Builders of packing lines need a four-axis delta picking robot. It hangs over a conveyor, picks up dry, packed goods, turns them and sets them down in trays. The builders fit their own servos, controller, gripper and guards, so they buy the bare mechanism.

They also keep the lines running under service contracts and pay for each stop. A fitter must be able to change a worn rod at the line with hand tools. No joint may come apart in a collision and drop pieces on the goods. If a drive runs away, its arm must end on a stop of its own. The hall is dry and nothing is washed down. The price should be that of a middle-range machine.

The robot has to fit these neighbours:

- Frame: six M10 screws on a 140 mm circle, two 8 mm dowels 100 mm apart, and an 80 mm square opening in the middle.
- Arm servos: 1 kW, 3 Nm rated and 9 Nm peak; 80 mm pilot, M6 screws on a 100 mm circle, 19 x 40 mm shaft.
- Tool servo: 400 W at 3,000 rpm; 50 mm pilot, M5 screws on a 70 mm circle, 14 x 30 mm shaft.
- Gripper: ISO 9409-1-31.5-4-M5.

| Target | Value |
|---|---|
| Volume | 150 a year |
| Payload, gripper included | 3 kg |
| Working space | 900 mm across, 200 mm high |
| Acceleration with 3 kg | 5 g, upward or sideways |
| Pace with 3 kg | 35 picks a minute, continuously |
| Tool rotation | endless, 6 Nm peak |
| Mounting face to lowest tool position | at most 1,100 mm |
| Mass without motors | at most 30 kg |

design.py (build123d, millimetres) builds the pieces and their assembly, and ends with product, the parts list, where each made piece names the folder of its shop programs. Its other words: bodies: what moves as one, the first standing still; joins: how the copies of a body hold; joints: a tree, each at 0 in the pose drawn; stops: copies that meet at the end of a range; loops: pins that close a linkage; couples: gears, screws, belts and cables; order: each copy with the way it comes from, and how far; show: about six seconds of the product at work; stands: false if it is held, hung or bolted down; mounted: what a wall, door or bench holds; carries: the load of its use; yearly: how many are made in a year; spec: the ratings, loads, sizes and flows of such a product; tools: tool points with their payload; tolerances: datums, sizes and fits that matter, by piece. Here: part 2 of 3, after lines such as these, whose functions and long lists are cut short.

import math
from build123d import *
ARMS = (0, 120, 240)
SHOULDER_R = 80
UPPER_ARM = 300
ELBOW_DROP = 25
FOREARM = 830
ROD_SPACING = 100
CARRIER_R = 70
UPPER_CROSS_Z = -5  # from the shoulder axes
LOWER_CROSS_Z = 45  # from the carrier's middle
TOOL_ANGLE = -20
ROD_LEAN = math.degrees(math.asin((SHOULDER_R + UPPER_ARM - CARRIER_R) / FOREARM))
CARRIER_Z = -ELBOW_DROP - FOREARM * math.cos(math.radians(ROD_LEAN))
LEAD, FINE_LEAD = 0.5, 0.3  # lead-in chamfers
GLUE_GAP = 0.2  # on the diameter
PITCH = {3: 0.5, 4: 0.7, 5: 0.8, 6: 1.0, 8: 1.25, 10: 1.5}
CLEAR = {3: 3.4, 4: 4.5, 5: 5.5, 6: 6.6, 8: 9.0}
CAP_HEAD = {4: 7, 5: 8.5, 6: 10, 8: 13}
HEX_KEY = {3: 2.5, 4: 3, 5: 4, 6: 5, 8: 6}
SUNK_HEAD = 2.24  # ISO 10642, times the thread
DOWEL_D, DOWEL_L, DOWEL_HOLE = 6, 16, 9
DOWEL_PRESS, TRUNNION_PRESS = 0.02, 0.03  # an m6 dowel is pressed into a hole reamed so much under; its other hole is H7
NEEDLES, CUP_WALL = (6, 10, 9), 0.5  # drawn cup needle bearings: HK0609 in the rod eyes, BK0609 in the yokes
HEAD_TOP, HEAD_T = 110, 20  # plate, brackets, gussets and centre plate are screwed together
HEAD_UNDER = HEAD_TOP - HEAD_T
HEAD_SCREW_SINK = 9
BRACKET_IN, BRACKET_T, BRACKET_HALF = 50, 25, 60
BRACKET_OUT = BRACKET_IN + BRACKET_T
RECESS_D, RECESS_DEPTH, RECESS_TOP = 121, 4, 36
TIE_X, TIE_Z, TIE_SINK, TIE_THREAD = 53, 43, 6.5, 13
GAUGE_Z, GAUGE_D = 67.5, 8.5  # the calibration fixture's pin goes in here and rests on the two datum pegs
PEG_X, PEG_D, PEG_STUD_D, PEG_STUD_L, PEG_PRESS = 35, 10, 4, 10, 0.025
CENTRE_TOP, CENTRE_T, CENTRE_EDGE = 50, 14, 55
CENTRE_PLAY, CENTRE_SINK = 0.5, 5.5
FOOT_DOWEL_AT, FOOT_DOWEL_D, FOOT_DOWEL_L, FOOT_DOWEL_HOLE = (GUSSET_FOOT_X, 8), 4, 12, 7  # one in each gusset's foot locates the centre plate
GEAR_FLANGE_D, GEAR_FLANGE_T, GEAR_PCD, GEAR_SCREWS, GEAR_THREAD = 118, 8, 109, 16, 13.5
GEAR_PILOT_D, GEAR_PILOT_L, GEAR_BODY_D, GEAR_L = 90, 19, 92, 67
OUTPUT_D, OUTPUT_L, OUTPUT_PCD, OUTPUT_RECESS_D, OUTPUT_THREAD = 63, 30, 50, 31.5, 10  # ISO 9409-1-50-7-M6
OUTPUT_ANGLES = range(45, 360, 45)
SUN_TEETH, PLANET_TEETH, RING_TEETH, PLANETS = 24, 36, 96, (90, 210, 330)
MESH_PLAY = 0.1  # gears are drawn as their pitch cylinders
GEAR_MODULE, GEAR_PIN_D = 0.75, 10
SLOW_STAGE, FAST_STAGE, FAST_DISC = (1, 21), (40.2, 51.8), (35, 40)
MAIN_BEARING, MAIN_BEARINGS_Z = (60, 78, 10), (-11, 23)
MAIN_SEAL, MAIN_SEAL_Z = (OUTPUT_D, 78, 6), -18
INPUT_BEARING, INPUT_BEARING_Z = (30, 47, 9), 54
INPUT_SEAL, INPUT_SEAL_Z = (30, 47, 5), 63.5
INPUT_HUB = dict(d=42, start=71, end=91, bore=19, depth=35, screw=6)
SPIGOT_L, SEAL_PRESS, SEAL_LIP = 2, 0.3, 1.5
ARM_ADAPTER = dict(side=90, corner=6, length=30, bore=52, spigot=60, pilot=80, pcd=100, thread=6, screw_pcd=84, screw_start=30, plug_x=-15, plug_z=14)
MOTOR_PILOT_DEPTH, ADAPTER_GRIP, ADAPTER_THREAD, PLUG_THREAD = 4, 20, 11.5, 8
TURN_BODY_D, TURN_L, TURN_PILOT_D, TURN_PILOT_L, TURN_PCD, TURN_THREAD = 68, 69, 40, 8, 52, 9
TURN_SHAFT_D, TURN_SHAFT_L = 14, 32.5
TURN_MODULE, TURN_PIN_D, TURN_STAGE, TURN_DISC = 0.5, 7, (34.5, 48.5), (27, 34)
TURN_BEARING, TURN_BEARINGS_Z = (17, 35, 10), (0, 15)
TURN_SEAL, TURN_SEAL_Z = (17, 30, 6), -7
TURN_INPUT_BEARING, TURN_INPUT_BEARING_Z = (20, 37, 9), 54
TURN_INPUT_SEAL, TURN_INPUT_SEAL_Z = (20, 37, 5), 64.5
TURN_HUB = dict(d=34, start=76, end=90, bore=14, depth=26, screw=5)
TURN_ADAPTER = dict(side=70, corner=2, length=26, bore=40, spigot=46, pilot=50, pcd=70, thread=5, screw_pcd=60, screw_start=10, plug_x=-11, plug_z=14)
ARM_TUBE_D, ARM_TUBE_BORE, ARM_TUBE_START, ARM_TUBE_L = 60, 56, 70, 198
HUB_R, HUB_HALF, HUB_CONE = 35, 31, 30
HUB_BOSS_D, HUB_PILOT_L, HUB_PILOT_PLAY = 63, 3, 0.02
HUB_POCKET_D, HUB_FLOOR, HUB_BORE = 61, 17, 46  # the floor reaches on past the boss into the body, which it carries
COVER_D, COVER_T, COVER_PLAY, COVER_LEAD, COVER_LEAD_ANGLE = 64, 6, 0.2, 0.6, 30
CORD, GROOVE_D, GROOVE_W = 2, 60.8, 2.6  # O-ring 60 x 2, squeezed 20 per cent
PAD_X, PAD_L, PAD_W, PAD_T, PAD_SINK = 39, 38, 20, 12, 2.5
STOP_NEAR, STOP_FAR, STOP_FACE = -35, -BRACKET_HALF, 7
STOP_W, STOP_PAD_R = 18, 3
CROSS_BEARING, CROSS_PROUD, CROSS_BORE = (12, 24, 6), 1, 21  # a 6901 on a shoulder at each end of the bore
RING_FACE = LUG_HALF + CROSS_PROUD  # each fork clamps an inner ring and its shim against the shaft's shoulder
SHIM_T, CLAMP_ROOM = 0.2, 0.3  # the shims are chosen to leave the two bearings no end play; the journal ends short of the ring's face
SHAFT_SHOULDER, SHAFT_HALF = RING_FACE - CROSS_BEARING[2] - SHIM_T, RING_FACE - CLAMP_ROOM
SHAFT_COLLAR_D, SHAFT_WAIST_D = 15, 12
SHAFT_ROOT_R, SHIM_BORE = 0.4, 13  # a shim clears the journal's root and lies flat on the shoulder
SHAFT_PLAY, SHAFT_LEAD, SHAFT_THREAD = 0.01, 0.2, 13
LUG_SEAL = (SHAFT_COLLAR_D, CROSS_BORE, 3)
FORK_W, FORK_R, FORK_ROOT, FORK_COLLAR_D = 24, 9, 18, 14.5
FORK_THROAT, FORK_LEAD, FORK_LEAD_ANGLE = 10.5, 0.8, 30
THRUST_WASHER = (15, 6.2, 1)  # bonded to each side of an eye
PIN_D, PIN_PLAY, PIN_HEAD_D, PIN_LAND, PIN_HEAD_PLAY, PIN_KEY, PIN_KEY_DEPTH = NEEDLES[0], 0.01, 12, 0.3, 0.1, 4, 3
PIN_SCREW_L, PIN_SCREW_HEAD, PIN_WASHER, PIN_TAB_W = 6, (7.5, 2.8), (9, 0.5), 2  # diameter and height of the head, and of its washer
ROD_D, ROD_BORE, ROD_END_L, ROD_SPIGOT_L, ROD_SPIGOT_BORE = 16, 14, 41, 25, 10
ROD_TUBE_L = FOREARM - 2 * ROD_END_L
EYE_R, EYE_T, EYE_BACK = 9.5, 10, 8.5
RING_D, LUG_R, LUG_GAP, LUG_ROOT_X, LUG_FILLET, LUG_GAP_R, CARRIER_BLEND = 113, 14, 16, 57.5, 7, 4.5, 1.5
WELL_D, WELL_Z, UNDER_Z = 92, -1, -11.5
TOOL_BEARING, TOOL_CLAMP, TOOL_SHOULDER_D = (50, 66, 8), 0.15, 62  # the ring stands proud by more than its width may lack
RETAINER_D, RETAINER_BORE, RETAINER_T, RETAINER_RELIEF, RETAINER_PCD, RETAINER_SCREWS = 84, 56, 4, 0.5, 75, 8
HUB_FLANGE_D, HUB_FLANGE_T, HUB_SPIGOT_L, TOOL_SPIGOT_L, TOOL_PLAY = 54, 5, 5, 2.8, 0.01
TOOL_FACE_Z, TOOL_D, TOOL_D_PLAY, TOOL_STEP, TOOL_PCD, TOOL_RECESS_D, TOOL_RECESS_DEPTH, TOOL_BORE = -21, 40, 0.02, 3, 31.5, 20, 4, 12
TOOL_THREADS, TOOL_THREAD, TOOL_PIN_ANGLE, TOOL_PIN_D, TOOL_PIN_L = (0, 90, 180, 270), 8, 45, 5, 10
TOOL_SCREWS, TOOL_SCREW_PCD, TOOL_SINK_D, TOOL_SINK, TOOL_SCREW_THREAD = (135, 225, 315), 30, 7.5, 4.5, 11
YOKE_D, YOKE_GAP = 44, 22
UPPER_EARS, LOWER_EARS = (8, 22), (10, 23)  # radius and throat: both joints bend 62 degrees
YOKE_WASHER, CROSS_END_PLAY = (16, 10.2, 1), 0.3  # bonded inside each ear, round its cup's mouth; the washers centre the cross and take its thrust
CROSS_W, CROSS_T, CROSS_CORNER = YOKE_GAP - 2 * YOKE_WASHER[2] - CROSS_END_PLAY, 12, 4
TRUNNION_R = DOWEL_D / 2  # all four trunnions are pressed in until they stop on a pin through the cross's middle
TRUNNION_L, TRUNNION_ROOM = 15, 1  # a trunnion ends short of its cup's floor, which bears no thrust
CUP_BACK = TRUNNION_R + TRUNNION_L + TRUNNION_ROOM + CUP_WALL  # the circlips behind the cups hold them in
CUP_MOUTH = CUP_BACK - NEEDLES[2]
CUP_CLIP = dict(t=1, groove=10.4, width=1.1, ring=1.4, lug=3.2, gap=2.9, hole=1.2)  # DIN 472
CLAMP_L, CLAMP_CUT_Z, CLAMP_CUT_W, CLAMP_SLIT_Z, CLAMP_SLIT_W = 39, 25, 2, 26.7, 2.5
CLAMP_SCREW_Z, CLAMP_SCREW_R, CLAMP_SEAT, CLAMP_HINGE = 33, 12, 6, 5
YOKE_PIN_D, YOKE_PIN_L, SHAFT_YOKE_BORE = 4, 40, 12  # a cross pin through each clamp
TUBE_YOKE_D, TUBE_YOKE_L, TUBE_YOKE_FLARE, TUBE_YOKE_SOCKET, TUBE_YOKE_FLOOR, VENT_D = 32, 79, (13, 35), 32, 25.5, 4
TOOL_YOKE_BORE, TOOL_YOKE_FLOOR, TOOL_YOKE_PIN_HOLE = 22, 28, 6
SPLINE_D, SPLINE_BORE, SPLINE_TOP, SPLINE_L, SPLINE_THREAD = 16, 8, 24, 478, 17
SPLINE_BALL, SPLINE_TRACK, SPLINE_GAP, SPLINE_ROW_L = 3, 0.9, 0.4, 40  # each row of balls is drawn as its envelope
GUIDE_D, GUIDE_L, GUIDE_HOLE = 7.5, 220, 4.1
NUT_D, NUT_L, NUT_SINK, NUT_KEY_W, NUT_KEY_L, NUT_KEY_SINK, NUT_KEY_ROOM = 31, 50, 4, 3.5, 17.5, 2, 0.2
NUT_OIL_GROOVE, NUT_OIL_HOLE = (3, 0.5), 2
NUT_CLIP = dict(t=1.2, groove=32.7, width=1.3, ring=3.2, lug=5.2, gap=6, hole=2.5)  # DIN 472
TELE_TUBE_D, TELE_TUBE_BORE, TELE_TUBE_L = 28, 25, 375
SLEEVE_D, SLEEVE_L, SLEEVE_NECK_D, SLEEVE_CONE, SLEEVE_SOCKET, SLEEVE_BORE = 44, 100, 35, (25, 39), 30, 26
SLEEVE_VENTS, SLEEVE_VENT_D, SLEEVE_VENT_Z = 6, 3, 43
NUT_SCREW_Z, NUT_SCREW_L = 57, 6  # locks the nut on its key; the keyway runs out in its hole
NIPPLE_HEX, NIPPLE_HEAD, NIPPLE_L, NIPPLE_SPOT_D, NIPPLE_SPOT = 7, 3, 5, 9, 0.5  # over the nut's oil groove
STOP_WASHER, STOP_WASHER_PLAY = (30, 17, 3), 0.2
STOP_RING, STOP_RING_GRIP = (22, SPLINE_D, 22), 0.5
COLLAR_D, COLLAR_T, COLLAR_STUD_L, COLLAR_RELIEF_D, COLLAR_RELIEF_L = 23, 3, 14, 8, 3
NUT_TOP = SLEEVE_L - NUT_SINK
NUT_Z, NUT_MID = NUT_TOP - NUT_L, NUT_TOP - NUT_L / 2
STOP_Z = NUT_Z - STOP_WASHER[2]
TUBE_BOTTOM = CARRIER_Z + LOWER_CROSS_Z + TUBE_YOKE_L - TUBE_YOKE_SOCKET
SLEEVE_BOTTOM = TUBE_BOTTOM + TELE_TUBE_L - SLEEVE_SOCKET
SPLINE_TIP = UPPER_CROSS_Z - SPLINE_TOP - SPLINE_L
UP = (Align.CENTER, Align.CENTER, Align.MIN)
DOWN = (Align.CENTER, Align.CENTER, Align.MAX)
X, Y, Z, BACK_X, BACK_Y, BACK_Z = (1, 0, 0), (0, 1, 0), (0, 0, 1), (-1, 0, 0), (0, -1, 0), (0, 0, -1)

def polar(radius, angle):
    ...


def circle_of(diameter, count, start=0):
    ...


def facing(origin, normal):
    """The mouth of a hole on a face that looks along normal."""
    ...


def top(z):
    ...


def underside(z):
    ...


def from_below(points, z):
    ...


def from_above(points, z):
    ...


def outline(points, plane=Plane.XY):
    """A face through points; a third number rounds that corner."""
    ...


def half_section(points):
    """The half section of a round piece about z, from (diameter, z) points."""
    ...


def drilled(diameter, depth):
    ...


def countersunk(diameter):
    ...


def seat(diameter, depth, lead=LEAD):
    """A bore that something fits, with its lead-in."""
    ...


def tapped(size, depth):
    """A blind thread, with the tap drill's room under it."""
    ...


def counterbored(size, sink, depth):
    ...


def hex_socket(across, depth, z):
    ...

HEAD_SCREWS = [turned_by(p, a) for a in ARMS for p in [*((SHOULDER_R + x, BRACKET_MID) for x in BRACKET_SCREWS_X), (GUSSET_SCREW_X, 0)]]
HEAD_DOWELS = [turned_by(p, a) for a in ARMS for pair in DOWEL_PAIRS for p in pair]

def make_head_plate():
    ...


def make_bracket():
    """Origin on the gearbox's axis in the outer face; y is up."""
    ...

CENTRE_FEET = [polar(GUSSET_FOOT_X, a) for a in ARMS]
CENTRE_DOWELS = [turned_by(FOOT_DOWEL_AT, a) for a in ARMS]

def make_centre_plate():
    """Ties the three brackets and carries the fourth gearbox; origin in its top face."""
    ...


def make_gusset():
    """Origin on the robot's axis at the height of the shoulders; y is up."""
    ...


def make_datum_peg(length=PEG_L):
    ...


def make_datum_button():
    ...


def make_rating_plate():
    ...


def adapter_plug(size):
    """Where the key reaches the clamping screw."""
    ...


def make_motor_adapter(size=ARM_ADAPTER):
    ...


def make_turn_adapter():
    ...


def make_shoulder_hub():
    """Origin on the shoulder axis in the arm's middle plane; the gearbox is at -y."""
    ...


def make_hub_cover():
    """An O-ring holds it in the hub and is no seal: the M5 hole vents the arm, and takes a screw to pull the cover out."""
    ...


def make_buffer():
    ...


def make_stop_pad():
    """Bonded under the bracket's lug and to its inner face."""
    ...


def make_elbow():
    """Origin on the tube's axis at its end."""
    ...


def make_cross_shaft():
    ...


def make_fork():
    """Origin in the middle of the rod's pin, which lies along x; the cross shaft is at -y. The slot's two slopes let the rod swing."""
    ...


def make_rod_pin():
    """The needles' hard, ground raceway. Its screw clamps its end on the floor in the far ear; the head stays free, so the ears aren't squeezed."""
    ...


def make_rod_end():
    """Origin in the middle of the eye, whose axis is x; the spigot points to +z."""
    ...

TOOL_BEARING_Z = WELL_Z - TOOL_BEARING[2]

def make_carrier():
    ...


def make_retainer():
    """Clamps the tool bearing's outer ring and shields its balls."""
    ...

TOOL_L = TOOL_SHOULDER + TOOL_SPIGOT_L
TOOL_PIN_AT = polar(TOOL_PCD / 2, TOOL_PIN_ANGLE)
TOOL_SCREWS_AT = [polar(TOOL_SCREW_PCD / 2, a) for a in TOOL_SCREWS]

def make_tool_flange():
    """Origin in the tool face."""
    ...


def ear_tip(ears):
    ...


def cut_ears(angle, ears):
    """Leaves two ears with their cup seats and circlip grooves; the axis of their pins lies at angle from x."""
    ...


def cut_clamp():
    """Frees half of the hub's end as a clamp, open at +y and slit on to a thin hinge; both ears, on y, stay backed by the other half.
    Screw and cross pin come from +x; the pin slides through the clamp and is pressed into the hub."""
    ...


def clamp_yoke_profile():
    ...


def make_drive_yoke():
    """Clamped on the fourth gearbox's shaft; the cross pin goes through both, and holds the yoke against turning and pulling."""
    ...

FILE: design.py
def make_shaft_yoke():
    """Clamped on the spline's shaft; the cross pin drives it by the slot in its end, and carries the guide rod."""
    with BuildPart() as yoke:
        revolve(half_section([(0, ear_tip(UPPER_EARS)), *clamp_yoke_profile(), (0, CLAMP_L)]), Axis.Z)
        cut_ears(90, UPPER_EARS)
        with Locations(top(CLAMP_L)):
            seat(SPLINE_D, CLAMP_L - SPLINE_TOP)
            drilled(SHAFT_YOKE_BORE, CLAMP_L - UPPER_EARS[1])
        cut_clamp()
    return yoke.part


GUIDE_PIN_Z = SPLINE_TOP - CLAMP_SCREW_Z


def make_guide_rod():
    """Origin at its upper end. It hangs on the shaft yoke's cross pin, inside the spline's shaft."""
    with BuildPart() as rod:
        Cylinder(GUIDE_D / 2, GUIDE_L, align=DOWN)
        chamfer(rod.edges().filter_by(GeomType.CIRCLE), LEAD)
        with Locations(facing(*radially(GUIDE_D, 0, GUIDE_PIN_Z))):
            drilled(GUIDE_HOLE, GUIDE_D)
    return rod.part


def tube_yoke_profile():
    return [(YOKE_D, ear_tip(LOWER_EARS)), (YOKE_D, TUBE_YOKE_FLARE[0]), (TUBE_YOKE_D, TUBE_YOKE_FLARE[1]), (TUBE_YOKE_D, TUBE_YOKE_L)]


def make_tube_yoke():
    with BuildPart() as yoke:
        revolve(half_section([(0, ear_tip(LOWER_EARS)), *tube_yoke_profile(), (0, TUBE_YOKE_L)]), Axis.Z)
        cut_ears(90, LOWER_EARS)
        with Locations(top(TUBE_YOKE_L)):
            seat(TELE_TUBE_D + GLUE_GAP, TUBE_YOKE_SOCKET)
            drilled(TELE_TUBE_BORE, TUBE_YOKE_L - TUBE_YOKE_FLOOR)
            drilled(VENT_D, TUBE_YOKE_L)
    return yoke.part


TOOL_YOKE_SHOULDER = LOWER_CROSS_Z - WELL_Z
TOOL_YOKE_L = TOOL_YOKE_SHOULDER + HUB_SPIGOT_L
TOOL_YOKE_PIN = (TOOL_PIN_AT[0], -TOOL_PIN_AT[1])
TOOL_YOKE_SCREWS = [(x, -y) for x, y in TOOL_SCREWS_AT]


def tool_yoke_profile():
    spigot, back = TOOL_BEARING[0] - TOOL_PLAY, TOOL_YOKE_SHOULDER - HUB_FLANGE_T
    return [(YOKE_D, ear_tip(LOWER_EARS)), (YOKE_D, back - 2), (YOKE_D + 4, back), (HUB_FLANGE_D, back), (HUB_FLANGE_D, TOOL_YOKE_SHOULDER), (spigot, TOOL_YOKE_SHOULDER),
            (spigot, TOOL_YOKE_L - LEAD), (spigot - 2 * LEAD, TOOL_YOKE_L)]


def make_tool_yoke():
    """The rotating hub: it and the tool flange clamp the bearing's inner ring."""
    with BuildPart() as yoke:
        revolve(half_section([(0, ear_tip(LOWER_EARS)), *tool_yoke_profile(), (0, TOOL_YOKE_L)]), Axis.Z)
        cut_ears(0, LOWER_EARS)
        with Locations(top(TOOL_YOKE_L)):
            drilled(TOOL_YOKE_BORE, TOOL_YOKE_L - TOOL_YOKE_FLOOR)
            with Locations(*TOOL_YOKE_SCREWS):
                tapped(4, TOOL_SCREW_THREAD)
            with Locations(TOOL_YOKE_PIN):
                seat(TOOL_PIN_D - DOWEL_PRESS, TOOL_YOKE_PIN_HOLE)
    return yoke.part


def cross_outline():
    with BuildSketch() as sketch:
        Rectangle(CROSS_W, CROSS_W)
        chamfer(sketch.vertices(), CROSS_CORNER)
    return sketch.sketch


def make_cross():
    with BuildPart() as cross:
        extrude(cross_outline(), CROSS_T / 2, both=True)
        with Locations(top(CROSS_T / 2)):
            seat(DOWEL_D - DOWEL_PRESS, CROSS_T, FINE_LEAD)
        with Locations(*[facing((*polar(CROSS_W / 2, a), 0), (*polar(1, a), 0)) for a in range(0, 360, 90)]):
            seat(DOWEL_D - TRUNNION_PRESS, CROSS_W / 2, FINE_LEAD)
    return cross.part


def sleeve_profile():
    return [(SLEEVE_NECK_D - 2 * LEAD, 0), (SLEEVE_NECK_D, LEAD), (SLEEVE_NECK_D, SLEEVE_CONE[0]), (SLEEVE_D, SLEEVE_CONE[1]), (SLEEVE_D, SLEEVE_L - LEAD), (SLEEVE_D - 2 * LEAD, SLEEVE_L)]


def radially(diameter, angle, z):
    return (*polar(diameter / 2, angle), z), (*polar(1, angle), 0)


KEYWAY_R = NUT_D / 2 - NUT_KEY_SINK + NUT_KEY_W + NUT_KEY_ROOM
NUT_SCREW_AT, NIPPLE_AT = radially(SLEEVE_D, 0, NUT_SCREW_Z), radially(SLEEVE_D - 2 * NIPPLE_SPOT, 180, NUT_MID)


def make_sleeve():
    """Holds the spline's nut between the stop washer and a circlip."""
    with BuildPart() as sleeve:
        revolve(half_section([(SLEEVE_BORE, 0), *sleeve_profile(), (SLEEVE_BORE, SLEEVE_L)]), Axis.Z)
        with Locations(top(SLEEVE_L)):
            seat(NUT_D, SLEEVE_L - NUT_Z)
            drilled(STOP_WASHER[0] + STOP_WASHER_PLAY, SLEEVE_L - STOP_Z)
            Box(KEYWAY_R, NUT_KEY_W, SLEEVE_L - NUT_SCREW_Z, align=(Align.MIN, Align.CENTER, Align.MAX), mode=Mode.SUBTRACT)
        with Locations(top(NUT_TOP + NUT_CLIP["width"])):
            drilled(NUT_CLIP["groove"], NUT_CLIP["width"])
        with Locations(underside(0)):
            seat(TELE_TUBE_D + GLUE_GAP, SLEEVE_SOCKET)
        with Locations(*[facing(*radially(SLEEVE_D, 360 * k / SLEEVE_VENTS, SLEEVE_VENT_Z)) for k in range(SLEEVE_VENTS)]):
            drilled(SLEEVE_VENT_D, SLEEVE_D / 2)
        with Locations(facing(*NIPPLE_AT)):
            Cylinder(NIPPLE_SPOT_D / 2, 2 * NIPPLE_SPOT, align=UP, mode=Mode.SUBTRACT)
        with Locations(facing(*NUT_SCREW_AT), facing(*NIPPLE_AT)):
            drilled(5, SLEEVE_D / 2)
    return sleeve.part


def stop_collar_profile():
    return [(COLLAR_RELIEF_D, COLLAR_STUD_L), (10, COLLAR_STUD_L - (10 - COLLAR_RELIEF_D) / 2), (10, COLLAR_RELIEF_L), (COLLAR_RELIEF_D, COLLAR_RELIEF_L), (COLLAR_RELIEF_D, 0),
            (COLLAR_D, 0), (COLLAR_D, LEAD - COLLAR_T), (COLLAR_D - 2 * LEAD, -COLLAR_T)]


def make_stop_collar():
    """Origin in the face that bears on the spline's end; its M10 stud points to +z."""
    with BuildPart() as collar:
        revolve(half_section([(0, COLLAR_STUD_L), *stop_collar_profile(), (0, -COLLAR_T)]), Axis.Z)
        hex_socket(PIN_KEY, PIN_KEY_DEPTH, PIN_KEY_DEPTH - COLLAR_T)
        with Locations(underside(-COLLAR_T)):
            drilled(PIN_KEY, PIN_KEY_DEPTH + 1)
    return collar.part


# Bought parts

def make_tube(outside, bore, length):
    with BuildPart() as tube:
        revolve(half_section([(bore, 0), (outside, 0), (outside, length), (bore, length)]), Axis.Z)
    return tube.part


def shank(size, length):
    tip = min(0.12 * size, 0.6)
    return [(0, -length), (size - 2 * tip, -length), (size, tip - length)]


def make_cap_screw(size, length):
    head = CAP_HEAD[size]
    with BuildPart() as screw:
        revolve(half_section([*shank(size, length), (size, 0), (head, 0), (head, 0.9 * size), (0.9 * head, size), (0, size)]), Axis.Z)
        hex_socket(HEX_KEY[size], 0.55 * size, size)
    return screw.part


def make_sunk_screw(size, length):
    head = SUNK_HEAD * size
    with BuildPart() as screw:
        revolve(half_section([*shank(size, length), (size, (size - head) / 2), (head, 0), (0, 0)]), Axis.Z)
        hex_socket({3: 2, 5: 3, 8: 5}[size], 0.44 * size, 0)
    return screw.part


def make_pin_screw():
    """A low head on a captive washer, whose tab is turned up beside it."""
    (head, high), (washer, thick) = PIN_SCREW_HEAD, PIN_WASHER
    with BuildPart() as screw:
        revolve(half_section([*shank(4, PIN_SCREW_L - thick), (4, 0), (washer, 0), (washer, thick), (head, thick), (head, thick + high - FINE_LEAD),
                              (head - 2 * FINE_LEAD, thick + high), (0, thick + high)]), Axis.Z)
        tip = -washer / 2 - PIN_TAB_W
        extrude(outline([(-head / 2, 0), (-head / 2, thick), (tip + thick, thick), (tip + thick, high), (tip, high), (tip, 0, thick)], Plane.XZ), PIN_TAB_W / 2, both=True)
        hex_socket(2.5, 2.3, thick + high)
    return screw.part


def make_set_screw(size, length):
    with BuildPart() as screw:
        revolve(half_section([*shank(size, length), (size, -FINE_LEAD), (size - 2 * FINE_LEAD, 0), (0, 0)]), Axis.Z)
        hex_socket(size / 2, 0.6 * size, 0)
    return screw.part


def make_nipple():
    """The flush kind, with a funnel for the grease gun's needle."""
    with BuildPart() as nipple:
        with BuildSketch():
            RegularPolygon(NIPPLE_HEX / 2, 6, major_radius=False)
        extrude(amount=NIPPLE_HEAD)
        revolve(half_section([*shank(5, NIPPLE_L), (5, 0), (0, 0)]), Axis.Z)
        with Locations(top(NIPPLE_HEAD)):
            countersunk(5)
            drilled(NUT_OIL_HOLE, NIPPLE_HEAD + NIPPLE_L)
    return nipple.part


def make_dowel(diameter, length):
    with BuildPart() as dowel:
        Cylinder(diameter / 2, length, align=UP)
        chamfer(dowel.edges().filter_by(GeomType.CIRCLE), diameter / 10)
    return dowel.part


def make_cover_ring():
    """Stretched onto its groove."""
    with BuildPart() as ring:
        Torus((GROOVE_D + COVER_D) / 4, CORD / 2)
    return ring.part


def make_needle_cup(closed=False):
    """From its mouth along z; its lips keep the needles in."""
    bore, outside, width = NEEDLES
    with BuildPart() as cup:
        Cylinder(outside / 2, width, align=UP)
        chamfer(cup.edges().filter_by(GeomType.CIRCLE), FINE_LEAD)
        with Locations(top(width / 2)):
            Cylinder(outside / 2 - CUP_WALL, width - 2 * CUP_WALL, mode=Mode.SUBTRACT)
        Cylinder((bore + CUP_WALL) / 2, width / 2 if closed else width, align=UP, mode=Mode.SUBTRACT)
    return cup.part


def make_needles():
    """With their cage, drawn as their envelope."""
    bore, outside, width = NEEDLES
    race, end = outside - 2 * CUP_WALL - PIN_PLAY, CUP_WALL + 0.1
    with BuildPart() as needles:
        revolve(half_section([(bore, end), (race, end), (race, width - end), (bore, width - end)]), Axis.Z)
    return needles.part


def make_lug_seal():
    """A plain lip ring at its free size."""
    bore, outside, width = LUG_SEAL
    with BuildPart() as seal:
        revolve(half_section([(bore + 0.6, 0), (outside + SEAL_PRESS, 0), (outside + SEAL_PRESS, width), (bore + 1.5, width), (bore - 0.6, width / 2)]), Axis.Z)
    return seal.part


SPLINE_ROWS = [(side * ((SPLINE_D + SPLINE_BALL) / 2 - SPLINE_TRACK), 0) for side in (1, -1)]
SPLINE_PIN_Z = SPLINE_TOP + SPLINE_L - CLAMP_SCREW_Z


def make_spline_shaft():
    """Origin at its lower end; it is ordered with that end tapped and the other slotted for the cross pin."""
    with BuildPart() as shaft:
        revolve(half_section([(SPLINE_BORE, 0), (SPLINE_D - 2 * LEAD, 0), (SPLINE_D, LEAD), (SPLINE_D, SPLINE_L - LEAD), (SPLINE_D - 2 * LEAD, SPLINE_L), (SPLINE_BORE, SPLINE_L)]), Axis.Z)
        with Locations(*SPLINE_ROWS):
            Cylinder(SPLINE_BALL / 2, SPLINE_L, align=UP, mode=Mode.SUBTRACT)
        with Locations(underside(0)):
            drilled(10, SPLINE_THREAD)
        with BuildSketch(Plane.YZ):
            SlotCenterPoint((0, SPLINE_L), (0, SPLINE_PIN_Z), YOKE_PIN_D)
        extrude(amount=SPLINE_D, both=True, mode=Mode.SUBTRACT)
    return shaft.part


def nut_key_outline():
    with BuildSketch(Plane.YZ.offset(NUT_D / 2 - NUT_KEY_SINK)) as sketch:
        SlotOverall(NUT_KEY_L, NUT_KEY_W, rotation=90)
    return sketch.sketch


def make_spline_nut():
    """Origin in its middle, where the oil groove runs round it."""
    (width, depth), bore = NUT_OIL_GROOVE, SPLINE_D + SPLINE_GAP
    half = [(bore, NUT_L / 2), (NUT_D - 2 * LEAD, NUT_L / 2), (NUT_D, NUT_L / 2 - LEAD), (NUT_D, width / 2), (NUT_D - 2 * depth, width / 2)]
    with BuildPart() as nut:
        revolve(half_section([*half, *((d, -z) for d, z in reversed(half))]), Axis.Z)
        with Locations(*SPLINE_ROWS):
            Cylinder(SPLINE_BALL / 2, SPLINE_ROW_L)
        with Locations(facing(*radially(NUT_D, 90, 0))):
            drilled(NUT_OIL_HOLE, NUT_D)
        extrude(nut_key_outline(), NUT_KEY_W, mode=Mode.SUBTRACT)
    return nut.part


def make_spline_key():
    with BuildPart() as key:
        extrude(nut_key_outline(), NUT_KEY_W)
    return key.part


def make_circlip(size):
    """Sprung into its groove, with its gap at -x."""
    r, lug, gap = size["groove"] / 2, size["lug"], size["gap"]
    with BuildPart() as clip:
        with BuildSketch():
            Circle(r)
            Circle(r - size["ring"], mode=Mode.SUBTRACT)
            with Locations(*[(lug / 2 - r + 1, side * (gap + lug) / 2) for side in (1, -1)]):
                Circle(lug / 2)
                Circle(size["hole"] / 2, mode=Mode.SUBTRACT)
            Rectangle(2 * r, gap + LEAD, align=(Align.MAX, Align.CENTER), mode=Mode.SUBTRACT)
            Circle(r, mode=Mode.INTERSECT)
        extrude(amount=size["t"])
    return clip.part


def race(bearing):
    """Diameter of the balls' circle, and of a ball."""
    bore, outside, width = bearing
    return (bore + outside) / 2, min((outside - bore) / 4, 0.6 * width)


def make_outer_ring(bearing):
    (circle, ball), (_, outside, width) = race(bearing), bearing
    lip, edge = circle + 0.6 * ball, 0.3
    with BuildPart() as ring:
        revolve(half_section([(lip, 0), (outside - 2 * edge, 0), (outside, edge), (outside, width - edge), (outside - 2 * edge, width), (lip, width)]), Axis.Z)
        with Locations(top(width / 2)):
            Torus(circle / 2, 0.51 * ball, mode=Mode.SUBTRACT)
    return ring.part


def make_inner_ring(bearing):
    """With its row of balls, drawn as their envelope between the two shields."""
    (circle, ball), (bore, _, width) = race(bearing), bearing
    lip, shield = circle - 0.6 * ball, circle + 0.6 * ball - 0.1
    with BuildPart() as ring:
        revolve(half_section([(bore, 0), (lip, 0), (lip, 0.3), (shield, 0.3), (shield, 0.7), (lip, 0.7), (lip, width - 0.7), (shield, width - 0.7), (shield, width - 0.3),
                              (lip, width - 0.3), (lip, width), (bore, width)]), Axis.Z)
        with Locations(top(width / 2)):
            Torus(circle / 2, ball / 2)
    return ring.part


def make_seal(size):
    """A radial lip seal at its free size."""
    bore, outside, width = size
    rim, lip = outside + SEAL_PRESS, bore - SEAL_LIP
    with BuildPart() as seal:
        revolve(half_section([(bore + 1, 0), (rim, 0), (rim, width), (outside - 3, width), (outside - 3, 1.5), (bore + 4, 1.5), (bore + 4, width - 1), (bore + 1, width - 1), (lip, width - 2)]), Axis.Z)
    return seal.part


def planet_centres(module):
    return [polar(module * (SUN_TEETH + PLANET_TEETH) / 2, a) for a in PLANETS]


def make_planet(module, pin, stage):
    return make_tube(module * PLANET_TEETH - MESH_PLAY, pin + MESH_PLAY / 2, stage[1] - stage[0])


def rear_of(length, bearing, bearing_z, adapter):
    """A gearbox's half section round its input: the adapter's spigot, the seat of seal and bearing, and its shoulder."""
    spigot, end = adapter["spigot"] - HUB_PILOT_PLAY, length + SPIGOT_L
    return [(spigot, length), (spigot, end), (bearing[1], end), (bearing[1], bearing_z), (bearing[1] - 5, bearing_z), (bearing[1] - 5, bearing_z - 2)]


def make_gear_housing():
    ring, bore = GEAR_MODULE * RING_TEETH + MESH_PLAY, MAIN_BEARING[1]
    near, far = MAIN_BEARINGS_Z[0] + MAIN_BEARING[2], MAIN_BEARINGS_Z[1]
    with BuildPart() as housing:
        revolve(half_section([(bore, -GEAR_PILOT_L), (GEAR_PILOT_D - 2 * LEAD, -GEAR_PILOT_L), (GEAR_PILOT_D - HUB_PILOT_PLAY, LEAD - GEAR_PILOT_L), (GEAR_PILOT_D - HUB_PILOT_PLAY, 0),
                              (GEAR_FLANGE_D, 0), (GEAR_FLANGE_D, GEAR_FLANGE_T - LEAD), (GEAR_FLANGE_D - 2 * LEAD, GEAR_FLANGE_T), (GEAR_BODY_D, GEAR_FLANGE_T), (GEAR_BODY_D, GEAR_L),
                              *rear_of(GEAR_L, INPUT_BEARING, INPUT_BEARING_Z, ARM_ADAPTER), (ring, INPUT_BEARING_Z - 2), (ring, FAST_DISC[0]), (bore, FAST_DISC[0]),
                              (bore, far), (ring, far), (ring, near), (bore, near)]), Axis.Z)
        with Locations(*from_above(circle_of(GEAR_PCD, GEAR_SCREWS), GEAR_FLANGE_T)):
            drilled(CLEAR[5], GEAR_FLANGE_T)
        with Locations(*from_above(adapter_screws(ARM_ADAPTER), GEAR_L)):
            drilled(4, ADAPTER_THREAD)
    return housing.part


def adapter_screws(size):
    return circle_of(size["screw_pcd"], 4, size["screw_start"])


OUTPUT_SCREWS = [polar(OUTPUT_PCD / 2, a) for a in OUTPUT_ANGLES]


def make_gear_output():
    """The slow stage's planet carrier, with the output flange."""
    start, end = MAIN_BEARINGS_Z[0], MAIN_BEARINGS_Z[1] + MAIN_BEARING[2]
    sun, window = GEAR_MODULE * SUN_TEETH + 2, SLOW_STAGE[1] - SLOW_STAGE[0] + 2 * MESH_PLAY
    with BuildPart() as output:
        revolve(half_section([(0, 6 - OUTPUT_L), (OUTPUT_RECESS_D, 6 - OUTPUT_L), (OUTPUT_RECESS_D, -OUTPUT_L), (OUTPUT_D, -OUTPUT_L), (OUTPUT_D, start), (MAIN_BEARING[0], start),
                              (MAIN_BEARING[0], end), (sun, end), (sun, SLOW_STAGE[0] - MESH_PLAY), (0, SLOW_STAGE[0] - MESH_PLAY)]), Axis.Z)
        with Locations(*from_above(planet_centres(GEAR_MODULE), SLOW_STAGE[0] - MESH_PLAY)):
            Cylinder(GEAR_MODULE * (PLANET_TEETH / 2 + 2), window, align=UP, mode=Mode.SUBTRACT)
            Cylinder(GEAR_PIN_D / 2, window, align=UP)
        with Locations(*from_below(OUTPUT_SCREWS, -OUTPUT_L)):
            drilled(6, OUTPUT_THREAD)
        with Locations(*from_below([(OUTPUT_PCD / 2, 0)], -OUTPUT_L)):
            drilled(DOWEL_D, DOWEL_L / 2)
    return output.part


def make_gear_carrier():
    """The fast stage's planet carrier, with the slow stage's sun."""
    sun, disc = GEAR_MODULE * SUN_TEETH - MESH_PLAY, GEAR_MODULE * (SUN_TEETH + PLANET_TEETH) + GEAR_PIN_D + 3
    with BuildPart() as carrier:
        revolve(half_section([(0, SLOW_STAGE[0]), (sun, SLOW_STAGE[0]), (sun, FAST_DISC[0]), (disc, FAST_DISC[0]), (disc, FAST_DISC[1]), (0, FAST_DISC[1])]), Axis.Z)
        with Locations(*from_above(planet_centres(GEAR_MODULE), FAST_DISC[1])):
            Cylinder(GEAR_PIN_D / 2, FAST_STAGE[1] - FAST_DISC[1], align=UP)
    return carrier.part


def hub_screw(hub):
    """The seat of an input hub's clamping screw."""
    return (hub["screw"] - 1, -(hub["d"] + hub["bore"]) / 4 + 0.5, (hub["start"] + hub["end"]) / 2), (1, 0, 0)


def make_input_hub(hub, module, stage, bearing, bearing_z):
    """The fast sun, with the slit hub that clamps the motor's shaft."""
    sun, (x, y, z) = module * SUN_TEETH - MESH_PLAY, hub_screw(hub)[0]
    with BuildPart() as shaft:
        revolve(half_section([(0, stage[0]), (sun, stage[0]), (sun, bearing_z - 1), (bearing[0], bearing_z - 1), (bearing[0], hub["start"]), (hub["d"], hub["start"]),
                              (hub["d"], hub["end"] - LEAD), (hub["d"] - 2 * LEAD, hub["end"]), (0, hub["end"])]), Axis.Z)
        with Locations(top(hub["end"])):
            seat(hub["bore"], hub["depth"])
            Box(1.5, hub["d"], hub["end"] - hub["start"], align=(Align.CENTER, Align.MAX, Align.MAX), mode=Mode.SUBTRACT)
        with Locations(facing((hub["d"] / 2, y, z), (1, 0, 0))):
            counterbored(hub["screw"], hub["d"] / 2 - x, hub["d"] / 2)
            drilled(hub["screw"], hub["d"])
    return shaft.part


def make_turn_housing():
    ring, bore, pilot = TURN_MODULE * RING_TEETH + MESH_PLAY, TURN_BEARING[1], TURN_PILOT_D - HUB_PILOT_PLAY
    with BuildPart() as housing:
        revolve(half_section([(TURN_SEAL[1], -TURN_PILOT_L), (pilot - 2 * LEAD, -TURN_PILOT_L), (pilot, LEAD - TURN_PILOT_L), (pilot, 0), (TURN_BODY_D, 0), (TURN_BODY_D, TURN_L),
                              *rear_of(TURN_L, TURN_INPUT_BEARING, TURN_INPUT_BEARING_Z, TURN_ADAPTER), (ring, TURN_INPUT_BEARING_Z - 2), (ring, TURN_DISC[0] - 1), (bore, TURN_DISC[0] - 1),
                              (bore, TURN_BEARINGS_Z[0]), (TURN_SEAL[1], TURN_BEARINGS_Z[0])]), Axis.Z)
        with Locations(*from_below(circle_of(TURN_PCD, 4, 45), 0)):
            drilled(5, TURN_THREAD)
        with Locations(*from_above(adapter_screws(TURN_ADAPTER), TURN_L)):
            drilled(4, ADAPTER_THREAD)
    return housing.part

def make_turn_output():
    """The planet carrier, with the plain output shaft, which is ordered cross-reamed."""
    journal, shoulder, disc = TURN_BEARING[0], TURN_BEARINGS_Z[1] + TURN_BEARING[2], TURN_MODULE * (SUN_TEETH + PLANET_TEETH) + TURN_PIN_D + 3
    step = UPPER_CROSS_Z + CLAMP_L - CENTRE_TOP
    with BuildPart() as output:
        revolve(half_section([(0, -TURN_SHAFT_L), (TURN_SHAFT_D - 2 * LEAD, -TURN_SHAFT_L), (TURN_SHAFT_D - SHAFT_PLAY, LEAD - TURN_SHAFT_L), (TURN_SHAFT_D - SHAFT_PLAY, step), (journal, step),
                              (journal, shoulder), (journal + 5, shoulder), (journal + 5, TURN_DISC[0]), (disc, TURN_DISC[0]), (disc, TURN_DISC[1]), (0, TURN_DISC[1])]), Axis.Z)
        with Locations(*from_above(planet_centres(TURN_MODULE), TURN_DISC[1])):
            Cylinder(TURN_PIN_D / 2, TURN_STAGE[1] - TURN_DISC[1], align=UP)
        with Locations(facing(*radially(TURN_SHAFT_D, 90, UPPER_CROSS_Z + CLAMP_SCREW_Z - CENTRE_TOP))):
            drilled(YOKE_PIN_D, TURN_SHAFT_D)
    return output.part


# Where things stand

BASE = top(-CARRIER_Z - TOOL_FACE_Z)  # the middle between the shoulders
ARM_AT = [BASE * Rot(0, 0, a) for a in ARMS]
UPRIGHT = Rot(90, 0, 0)
ALONG_X = Rot(0, 90, 0)
SHOULDER_AT = [arm * Pos(SHOULDER_R, 0, 0) for arm in ARM_AT]
BRACKET_AT = [shoulder * Pos(0, -BRACKET_OUT, 0) * UPRIGHT for shoulder in SHOULDER_AT]
GEAR_AT = [bracket * top(-RECESS_DEPTH) for bracket in BRACKET_AT]
ADAPTER_AT = [gear * top(GEAR_L) for gear in GEAR_AT]
ELBOW_AT = [shoulder * Pos(UPPER_ARM, 0, -ELBOW_DROP) * Rot(0, ROD_LEAN, 0) for shoulder in SHOULDER_AT]
WRIST_AT = [arm * Pos(CARRIER_R, 0, CARRIER_Z) * Rot(0, ROD_LEAN, 0) for arm in ARM_AT]
SHAFT_AT = ELBOW_AT + WRIST_AT
SIDES = (Rot(0, 0, 0), Rot(180, 0, 0))
FORK_AT = [shaft * side * Pos(0, ROD_SPACING / 2, 0) for shaft in SHAFT_AT for side in SIDES]
JOURNAL_AT = [shaft * side * Rot(-90, 0, 0) for shaft in SHAFT_AT for side in SIDES]
BEARING_AT = [journal * top(RING_FACE - CROSS_BEARING[2]) for journal in JOURNAL_AT]
PIN_SCREW_AT = [shaft * Pos(FORK_W / 2, side * ROD_SPACING / 2, 0) * ALONG_X for shaft in SHAFT_AT for side in (1, -1)]
ROD_AT = [wrist * Rot(0, 0, turn) * Pos(0, ROD_SPACING / 2, 0) for wrist in WRIST_AT for turn in (0, 180)]
ROD_END_AT = [rod * top(FOREARM) * Rot(0, 180, 0) for rod in ROD_AT] + ROD_AT
CARRIER_AT = BASE * top(CARRIER_Z)
TURN_AT = BASE * top(CENTRE_TOP)
SPUN = BASE * Rot(0, 0, TOOL_ANGLE)
TURN_OUTPUT_AT = SPUN * top(CENTRE_TOP)
UPPER_CROSS_AT, LOWER_CROSS_AT = SPUN * top(UPPER_CROSS_Z), SPUN * top(CARRIER_Z + LOWER_CROSS_Z)
TOOL_AT = SPUN * top(CARRIER_Z + TOOL_FACE_Z)
SLEEVE_AT, SPLINE_AT = SPUN * top(SLEEVE_BOTTOM), SPUN * top(SPLINE_TIP)
FLIPPED = Rot(180, 0, 0)
CLAMP_AT = [UPPER_CROSS_AT * Rot(0, 0, -90), UPPER_CROSS_AT * FLIPPED]  # the drive yoke and the shaft yoke
TRUNNION_AT = [cross * Rot(0, 0, a) * ALONG_X for cross in (UPPER_CROSS_AT, LOWER_CROSS_AT) for a in (0, 180, 90, 270)]

if __name__ == "__main__":
    bracket, gusset, adapter, datum_peg, datum_button = make_bracket(), make_gusset(), make_motor_adapter(), make_datum_peg(), make_datum_button()
    hub, cover, buffer, stop_pad, elbow = make_shoulder_hub(), make_hub_cover(), make_buffer(), make_stop_pad(), make_elbow()
    cross_shaft, fork, rod_pin, rod_end, cross = make_cross_shaft(), make_fork(), make_rod_pin(), make_rod_end(), make_cross()
    arm_tube, rod_tube = make_tube(ARM_TUBE_D, ARM_TUBE_BORE, ARM_TUBE_L), make_tube(ROD_D, ROD_BORE, ROD_TUBE_L)
    gear_housing, gear_output, gear_carrier = make_gear_housing(), make_gear_output(), make_gear_carrier()
    gear_input = make_input_hub(INPUT_HUB, GEAR_MODULE, FAST_STAGE, INPUT_BEARING, INPUT_BEARING_Z)
    turn_input = make_input_hub(TURN_HUB, TURN_MODULE, TURN_STAGE, TURN_INPUT_BEARING, TURN_INPUT_BEARING_Z)
    slow_planet, fast_planet = make_planet(GEAR_MODULE, GEAR_PIN_D, SLOW_STAGE), make_planet(GEAR_MODULE, GEAR_PIN_D, FAST_STAGE)
    turn_planet, main_seal, input_seal = make_planet(TURN_MODULE, TURN_PIN_D, TURN_STAGE), make_seal(MAIN_SEAL), make_seal(INPUT_SEAL)
    main_outer, main_inner = make_outer_ring(MAIN_BEARING), make_inner_ring(MAIN_BEARING)
    input_outer, input_inner = make_outer_ring(INPUT_BEARING), make_inner_ring(INPUT_BEARING)
    turn_outer, turn_inner = make_outer_ring(TURN_BEARING), make_inner_ring(TURN_BEARING)
    cross_outer, cross_inner = make_outer_ring(CROSS_BEARING), make_inner_ring(CROSS_BEARING)
    cover_ring, lug_seal, shim = make_cover_ring(), make_lug_seal(), make_tube(SHAFT_COLLAR_D, SHIM_BORE, SHIM_T)
    thrust_washer, open_cup, closed_cup, needles = make_tube(*THRUST_WASHER), make_needle_cup(), make_needle_cup(closed=True), make_needles()
    dowel, foot_dowel, cross_pin = make_dowel(DOWEL_D, DOWEL_L), make_dowel(FOOT_DOWEL_D, FOOT_DOWEL_L), make_dowel(DOWEL_D, CROSS_T)
    m4x20, m4x30, m5x16, m5x20, m5x25 = (make_cap_screw(*size) for size in ((4, 20), (4, 30), (5, 16), (5, 20), (5, 25)))
    m6x20, m6x25, m6x30, m8x25 = (make_cap_screw(*size) for size in ((6, 20), (6, 25), (6, 30), (8, 25)))
    retainer_screw, fork_screw, plug = make_sunk_screw(3, 10), make_sunk_screw(5, 16), make_sunk_screw(PLUG_THREAD, 10)
    pin_screw, yoke_pin, cup_clip = make_pin_screw(), make_dowel(YOKE_PIN_D, YOKE_PIN_L), make_circlip(CUP_CLIP)
    trunnion, yoke_washer = make_dowel(DOWEL_D, TRUNNION_L), make_tube(*YOKE_WASHER)
    adapters = [(at, ARM_ADAPTER) for at in ADAPTER_AT] + [(TURN_AT * top(TURN_L), TURN_ADAPTER)]

    assembly = Compound(children=[
        BASE * top(HEAD_UNDER) * make_head_plate(),  # Head plate-1
        *[at * bracket for at in BRACKET_AT],  # Bracket
        *[at * UPRIGHT * gusset for at in ARM_AT],  # Gusset
        TURN_AT * make_centre_plate(),  # Centre plate-1
        BRACKET_AT[0] * make_rating_plate(),  # Rating plate-1
        *[at * Pos(-PEG_X, GAUGE_Z) * underside(-BRACKET_T) * datum_peg for at in BRACKET_AT],  # Datum peg
        *[at * Pos(PEG_X, GAUGE_Z) * underside(-BRACKET_T) * datum_button for at in BRACKET_AT],  # Datum button
        *[BASE * at * m8x25 for at in from_above(HEAD_SCREWS, HEAD_TOP - HEAD_SCREW_SINK)],  # Head screw
        *[BASE * at * dowel for at in from_above(HEAD_DOWELS, HEAD_UNDER - DOWEL_L / 2)],  # Head dowel
        *[at * Pos(-TIE_X, TIE_Z, -TIE_SINK) * m6x30 for at in BRACKET_AT],  # Tie screw
        *[TURN_AT * at * m5x25 for at in from_below(CENTRE_FEET, -CENTRE_T)],  # Foot screw
        *[TURN_AT * at * foot_dowel for at in from_above(CENTRE_DOWELS, -FOOT_DOWEL_L / 2)],  # Foot dowel
        *[at * gear_housing for at in GEAR_AT],  # Arm gearbox housing
        *[at * gear_output for at in GEAR_AT],  # Arm gearbox output
        *[at * gear_carrier for at in GEAR_AT],  # Arm gearbox carrier
        *[at * gear_input for at in GEAR_AT],  # Arm gearbox input
        *[at * pin * slow_planet for at in GEAR_AT for pin in from_above(planet_centres(GEAR_MODULE), SLOW_STAGE[0])],  # Slow planet
        *[at * pin * fast_planet for at in GEAR_AT for pin in from_above(planet_centres(GEAR_MODULE), FAST_STAGE[0])],  # Fast planet
        *[at * top(z) * main_outer for at in GEAR_AT for z in MAIN_BEARINGS_Z],  # Main bearing outer ring
        *[at * top(z) * main_inner for at in GEAR_AT for z in MAIN_BEARINGS_Z],  # Main bearing inner ring
        *[at * top(INPUT_BEARING_Z) * input_outer for at in GEAR_AT],  # Input bearing outer ring
        *[at * top(INPUT_BEARING_Z) * input_inner for at in GEAR_AT],  # Input bearing inner ring
        *[at * top(MAIN_SEAL_Z) * main_seal for at in GEAR_AT],  # Main seal
        *[at * underside(INPUT_SEAL_Z + INPUT_SEAL[2]) * input_seal for at in GEAR_AT],  # Input seal
        *[at * facing(*hub_screw(INPUT_HUB)) * m6x20 for at in GEAR_AT],  # Input clamp screw
        *[at * hole * m5x20 for at in GEAR_AT for hole in from_above(circle_of(GEAR_PCD, GEAR_SCREWS), GEAR_FLANGE_T)],  # Gearbox screw
        *[at * adapter for at in ADAPTER_AT],  # Motor adapter
        TURN_AT * make_turn_housing(),  # Turn gearbox housing-1
        TURN_OUTPUT_AT * make_turn_output(),  # Turn gearbox output-1
        TURN_AT * Rot(0, 0, -90) * turn_input,  # Turn gearbox input-1
        *[TURN_OUTPUT_AT * pin * turn_planet for pin in from_above(planet_centres(TURN_MODULE), TURN_STAGE[0])],  # Turn planet
        *[TURN_AT * top(z) * turn_outer for z in TURN_BEARINGS_Z],  # Turn bearing outer ring
        *[TURN_AT * top(z) * turn_inner for z in TURN_BEARINGS_Z],  # Turn bearing inner ring
        TURN_AT * top(TURN_INPUT_BEARING_Z) * make_outer_ring(TURN_INPUT_BEARING),  # Turn input bearing outer ring-1
        TURN_AT * top(TURN_INPUT_BEARING_Z) * make_inner_ring(TURN_INPUT_BEARING),  # Turn input bearing inner ring-1
        TURN_AT * top(TURN_SEAL_Z) * make_seal(TURN_SEAL),  # Turn seal-1
        TURN_AT * underside(TURN_INPUT_SEAL_Z + TURN_INPUT_SEAL[2]) * make_seal(TURN_INPUT_SEAL),  # Turn input seal-1
        TURN_AT * Rot(0, 0, -90) * facing(*hub_screw(TURN_HUB)) * m5x16,  # Turn clamp screw-1
        *[TURN_AT * at * m5x16 for at in from_below(circle_of(TURN_PCD, 4, 45), CENTRE_SINK - CENTRE_T)],  # Turn gearbox screw
        TURN_AT * top(TURN_L) * make_turn_adapter(),  # Turn adapter-1
        *[at * hole * m4x30 for at, size in adapters for hole in from_above(adapter_screws(size), ADAPTER_GRIP)],  # Adapter screw
        *[at * facing(*adapter_plug(size)) * plug for at, size in adapters],  # Plug
        *[at * hub for at in SHOULDER_AT],  # Shoulder hub
        *[at * hole * m6x25 for at in GEAR_AT for hole in from_below(OUTPUT_SCREWS, -OUTPUT_L - HUB_FLOOR)],  # Hub screw
        *[at * Pos(OUTPUT_PCD / 2, 0, -OUTPUT_L - DOWEL_L / 2) * dowel for at in GEAR_AT],  # Hub dowel
        *[at * facing((0, HUB_HALF, 0), (0, 1, 0)) * cover for at in SHOULDER_AT],  # Hub cover
        *[at * facing((0, HUB_HALF - COVER_T / 2, 0), (0, 1, 0)) * cover_ring for at in SHOULDER_AT],  # Cover ring
        *[at * side * top(HUB_R - PAD_SINK) * buffer for at in SHOULDER_AT for side in SIDES],  # Buffer
        *[at * Pos((STOP_NEAR + STOP_FAR) / 2, STOP_W / 2 - BRACKET_IN, STOP_FACE) * stop_pad for at in SHOULDER_AT],  # Stop pad
        *[at * ALONG_X * top(ARM_TUBE_START) * arm_tube for at in SHOULDER_AT],  # Arm tube
        *[at * Pos(ARM_TUBE_START + ARM_TUBE_L, 0, 0) * elbow for at in SHOULDER_AT],  # Elbow
        *[at * cross_outer for at in BEARING_AT],  # Cross bearing outer ring
        *[at * cross_inner for at in BEARING_AT],  # Cross bearing inner ring
        *[at * UPRIGHT * cross_shaft for at in SHAFT_AT],  # Cross shaft
        *[at * top(SHAFT_SHOULDER) * shim for at in JOURNAL_AT],  # Shim
        *[at * top(LUG_GAP / 2) * lug_seal for at in JOURNAL_AT[2 * len(ARMS):]],  # Lug seal
        *[at * fork for at in FORK_AT],  # Fork
        *[at * facing((0, -FORK_THROAT, 0), (0, 1, 0)) * fork_screw for at in FORK_AT],  # Fork screw
        *[at * facing((-FORK_W / 2, 0, 0), (-1, 0, 0)) * rod_pin for at in FORK_AT],  # Rod pin
        *[at * pin_screw for at in PIN_SCREW_AT],  # Pin screw
        *[at * rod_end for at in ROD_END_AT],  # Rod end
        *[at * facing((side * EYE_T / 2, 0, 0), (side, 0, 0)) * thrust_washer for at in ROD_END_AT for side in (1, -1)],  # Thrust washer
        *[at * ALONG_X * top(-NEEDLES[2] / 2) * open_cup for at in ROD_END_AT],  # Eye bearing cup
        *[at * ALONG_X * top(-NEEDLES[2] / 2) * needles for at in ROD_END_AT],  # Eye bearing needles
        *[at * top(ROD_END_L) * rod_tube for at in ROD_AT],  # Rod tube
        CARRIER_AT * make_carrier(),  # Carrier-1
        CARRIER_AT * top(TOOL_BEARING_Z) * make_outer_ring(TOOL_BEARING),  # Tool bearing outer ring-1
        CARRIER_AT * top(TOOL_BEARING_Z) * make_inner_ring(TOOL_BEARING),  # Tool bearing inner ring-1
        CARRIER_AT * top(WELL_Z) * make_retainer(),  # Retainer-1
        *[CARRIER_AT * at * retainer_screw for at in from_above(circle_of(RETAINER_PCD, RETAINER_SCREWS), WELL_Z + RETAINER_T)],  # Retainer screw
        TOOL_AT * make_tool_flange(),  # Tool flange-1
        *[TOOL_AT * at * m4x20 for at in from_below(TOOL_SCREWS_AT, TOOL_SINK)],  # Flange screw
        TOOL_AT * Pos(*TOOL_PIN_AT, TOOL_L - TOOL_PIN_L / 2) * make_dowel(TOOL_PIN_D, TOOL_PIN_L),  # Flange dowel-1
        CLAMP_AT[0] * make_drive_yoke(),  # Drive yoke-1
        CLAMP_AT[1] * make_shaft_yoke(),  # Shaft yoke-1
        LOWER_CROSS_AT * make_tube_yoke(),  # Tube yoke-1
        LOWER_CROSS_AT * FLIPPED * make_tool_yoke(),  # Tool yoke-1
        *[at * facing((CLAMP_SEAT, CLAMP_SCREW_R, CLAMP_SCREW_Z), X) * m5x16 for at in CLAMP_AT],  # Yoke screw
        *[at * top(CLAMP_SCREW_Z) * ALONG_X * top(-YOKE_PIN_L / 2) * yoke_pin for at in CLAMP_AT],  # Yoke pin
        *[at * cross for at in (UPPER_CROSS_AT, LOWER_CROSS_AT)],  # Cross
        *[at * top(-CROSS_T / 2) * cross_pin for at in (UPPER_CROSS_AT, LOWER_CROSS_AT)],  # Cross pin
        *[at * top(TRUNNION_R) * trunnion for at in TRUNNION_AT],  # Trunnion
        *[at * underside(YOKE_GAP / 2) * yoke_washer for at in TRUNNION_AT],  # Yoke washer
        *[at * top(CUP_MOUTH) * closed_cup for at in TRUNNION_AT],  # Yoke bearing cup
        *[at * top(CUP_MOUTH) * needles for at in TRUNNION_AT],  # Yoke bearing needles
        *[at * top(CUP_BACK) * cup_clip for at in TRUNNION_AT],  # Cup circlip
        SPLINE_AT * make_spline_shaft(),  # Spline shaft-1
        SPLINE_AT * top(SPLINE_L) * make_guide_rod(),  # Guide rod-1
        SPLINE_AT * make_stop_collar(),  # Stop collar-1
        SPLINE_AT * make_tube(STOP_RING[0], STOP_RING[1] - STOP_RING_GRIP, STOP_RING[2]),  # Stop ring-1
        SLEEVE_AT * make_sleeve(),  # Sleeve-1
        SLEEVE_AT * top(STOP_Z) * make_tube(*STOP_WASHER),  # Stop washer-1
        SLEEVE_AT * top(NUT_MID) * make_spline_nut(),  # Spline nut-1
        SLEEVE_AT * top(NUT_MID) * make_spline_key(),  # Spline key-1
        SLEEVE_AT * top(NUT_TOP) * make_circlip(NUT_CLIP),  # Circlip-1
        SLEEVE_AT * facing(*radially(NUT_D + 2 * NUT_SCREW_L, 0, NUT_SCREW_Z)) * make_set_screw(5, NUT_SCREW_L),  # Nut screw-1
        SLEEVE_AT * facing(*NIPPLE_AT) * make_nipple(),  # Grease nipple-1
        SPUN * top(TUBE_BOTTOM) * make_tube(TELE_TUBE_D, TELE_TUBE_BORE, TELE_TUBE_L),  # Telescope tube-1
    ])

# The product

ALLOY, STRONG_ALLOY, ACETAL, HARD_STEEL = "aluminium 6061-T6", "aluminium 7075-T6", "acetal (POM)", "hardened steel, 60 HRC"
POLYURETHANE, PAD_HARDNESS = "TPU", "95 Shore A"
ANODISED, BLUE_ZINC, RED = "anodised aluminium", "#a5a0e0 zinc steel", "#8c1418 plastic"
CARBON = "#3a3b36 plastic"  # woven carbon under clear epoxy
BLUED = "#8f8cc8 paint"
SCREW_FINISH = dict.fromkeys(("Adapter screw", "Yoke screw", "Plug", "Hub screw", "Fork screw"), "blackened steel")  # class 10.9; the others are A2-70
ARM_GEARBOX = "planetary gearbox 090, heavy series, two stages 25:1, 3 arcmin, 140 Nm rated, 224 Nm accelerating, flange output ISO 9409-1-50, 19 mm clamping hub"
TURN_GEARBOX = "planetary gearbox 060, one stage 5:1, 16 Nm, 14 mm plain shaft, cross-reamed, 14 mm clamping hub"
CROSS_BEARING_NAME = "ball bearing 6901-2RS, 12 x 24 x 6, 1.46 kN static"
TOOL_BEARING_NAME = "thin section bearing 50 x 66 x 8, four-point, sealed, 5 kN"
SPLINE = "ball spline 16, hollow, 478 long, ends machined, with sealed keyed nut 31 x 50, light preload, 18 Nm"
EYE_BEARING = "drawn cup needle bearing HK0609, 6 x 10 x 9, greased, 2.7 kN static"
YOKE_BEARING = "closed drawn cup needle bearing BK0609, 6 x 10 x 9, greased, 2.7 kN static"
SLOW_SPIN = -RING_TEETH / PLANET_TEETH  # a planet on its carrier


def made(name, material=ALLOY, finish=ANODISED, **more):
    return {name: {"folder": name.lower().replace(" ", "_"), "material": material, "finish": finish, **more}}


def bought(name, what, material, finish, grams, **more):
    return {name: {"bought": what, "material": material, "finish": finish, "grams": grams, **more}}


def thread(size, start, end, male=False):
    return {"male": male, "d": size, "pitch": PITCH[size], "from": list(start), "to": list(end)}


def threads_along_z(size, points, start, depth):
    return [thread(size, (*p, start), (*p, start + depth)) for p in points]


def hub_thread(hub):
    _, y, z = hub_screw(hub)[0]
    return [thread(hub["screw"], (-1, y, z), (-hub["d"] / 2, y, z))]


def copies(name, *numbers):
    return [f"{name}-{n}" for n in numbers]


def share(name, each, k):
    """The copies of a piece that belong to the k-th arm, shaft or rod end."""
    return copies(name, *range(k * each + 1, (k + 1) * each + 1))


def point(at, *local):
    return [round(v, 4) for v in (at * Pos(*local or (0, 0, 0))).position]


def way(at, *local):
    return [round(b - a, 6) for a, b in zip(at.position, (at * Pos(*local)).position)]


def hinge(name, on, moves, at, axis, **more):
    return {"name": name, "type": "hinge", "on": on, "moves": moves, "at": point(at), "axis": way(at, *axis), **more}


def loop(first, second, at, axis):
    return {"between": [first, second], "at": point(at), "axis": way(at, *axis)}


def geared(follows, drive, ratio, between):
    return {"follows": follows, "drive": drive, "ratio": ratio, "between": between, "unit": True}


def put(names, at=None, direction=None, travel=0):
    return {"put": names, "from": way(at, *direction), "travel": travel} if at else {"put": names}


GEARBOX_PARTS = {"Arm gearbox housing": 1, "Arm gearbox output": 1, "Arm gearbox carrier": 1, "Arm gearbox input": 1, "Slow planet": 3, "Fast planet": 3,
                 "Main bearing outer ring": 2, "Main bearing inner ring": 2, "Input bearing outer ring": 1, "Input bearing inner ring": 1, "Main seal": 1, "Input seal": 1}
TURN_PARTS = {"Turn gearbox housing": 1, "Turn gearbox output": 1, "Turn gearbox input": 1, "Turn planet": 3, "Turn bearing outer ring": 2, "Turn bearing inner ring": 2,
              "Turn input bearing outer ring": 1, "Turn input bearing inner ring": 1, "Turn seal": 1, "Turn input seal": 1}
YOKES = ("Drive yoke", "Shaft yoke", "Tool yoke", "Tube yoke")  # in the order of their trunnions


def shares(parts, k):
    return [copy for name, each in parts.items() for copy in share(name, each, k)]


def shaft_copies(j):
    return shares({"Cross shaft": 1, "Shim": 2, "Cross bearing inner ring": 2, "Fork": 2, "Fork screw": 2, "Rod pin": 2, "Pin screw": 2, "Eye bearing needles": 2}, j)


def journal_steps(j):
    """A cross shaft with its two shims, which grease holds on."""
    return {"group": f"shaft {j + 1}", "steps": [put([f"Cross shaft-{j + 1}"]), *(put([f"Shim-{n + 1}"], JOURNAL_AT[n], Z, 15) for n in (2 * j, 2 * j + 1))]}


def shaft_steps(j):
    """One bearing, the cross shaft into it from the other side, the second bearing, and a fork on each end."""
    ends = [(2 * j + side + 1, FORK_AT[2 * j + side]) for side in (0, 1)]
    first, second = (put([f"Cross bearing outer ring-{n}", f"Cross bearing inner ring-{n}"], at, Y, 20) for n, at in ends)
    return [first, put([f"@shaft {j + 1}"], SHAFT_AT[j], BACK_Y, 80), second, *(put([f"{name}-{n}"], at, Y, 40) for n, at in ends for name in ("Fork", "Fork screw"))]


def arm_steps(k):
    """One arm with its gearbox and bracket. Its tube is bonded in a jig, with a mandrel in the elbow's seats and the hub on its pilot and a pin in its slot."""
    n, at, gear = k + 1, SHOULDER_AT[k], GEAR_AT[k]
    arm = [put([f"Shoulder hub-{n}"]), put([f"Buffer-{2 * n - 1}"], at, Z, 20), put([f"Buffer-{2 * n}"], at, BACK_Z, 20),
           put([f"Arm tube-{n}"], at, X, 50), put([f"Elbow-{n}"], at, X, 50), *shaft_steps(k)]
    return [{"group": f"arm {n}", "steps": arm}, {"group": f"cover {n}", "steps": [put([f"Hub cover-{n}"]), put([f"Cover ring-{n}"], at, BACK_Y, 10)]},
            {"group": f"shoulder {n}", "steps": [
                put([f"Bracket-{n}"]), put([f"Datum peg-{n}", f"Datum button-{n}"], gear, BACK_Z, 20), put([f"Stop pad-{n}"], at, BACK_Z, 20), put(share("Head dowel", 4, k)[:2], at, Z, 20),
                put(shares(GEARBOX_PARTS, k), gear, Z, 50), put([f"Input clamp screw-{n}"], gear, X, 40), put(share("Gearbox screw", GEAR_SCREWS, k), gear, Z, 100),
                put([f"Motor adapter-{n}"], gear, Z, 40), put(share("Adapter screw", 4, k), gear, Z, 50), put([f"Plug-{n}"], gear, BACK_Y, 30),
                put([f"Hub dowel-{n}"], at, Y, 20), put([f"@arm {n}"], at, Y, 40), put(share("Hub screw", len(OUTPUT_SCREWS), k), at, Y, 90), put([f"@cover {n}"], at, Y, 20)]}]
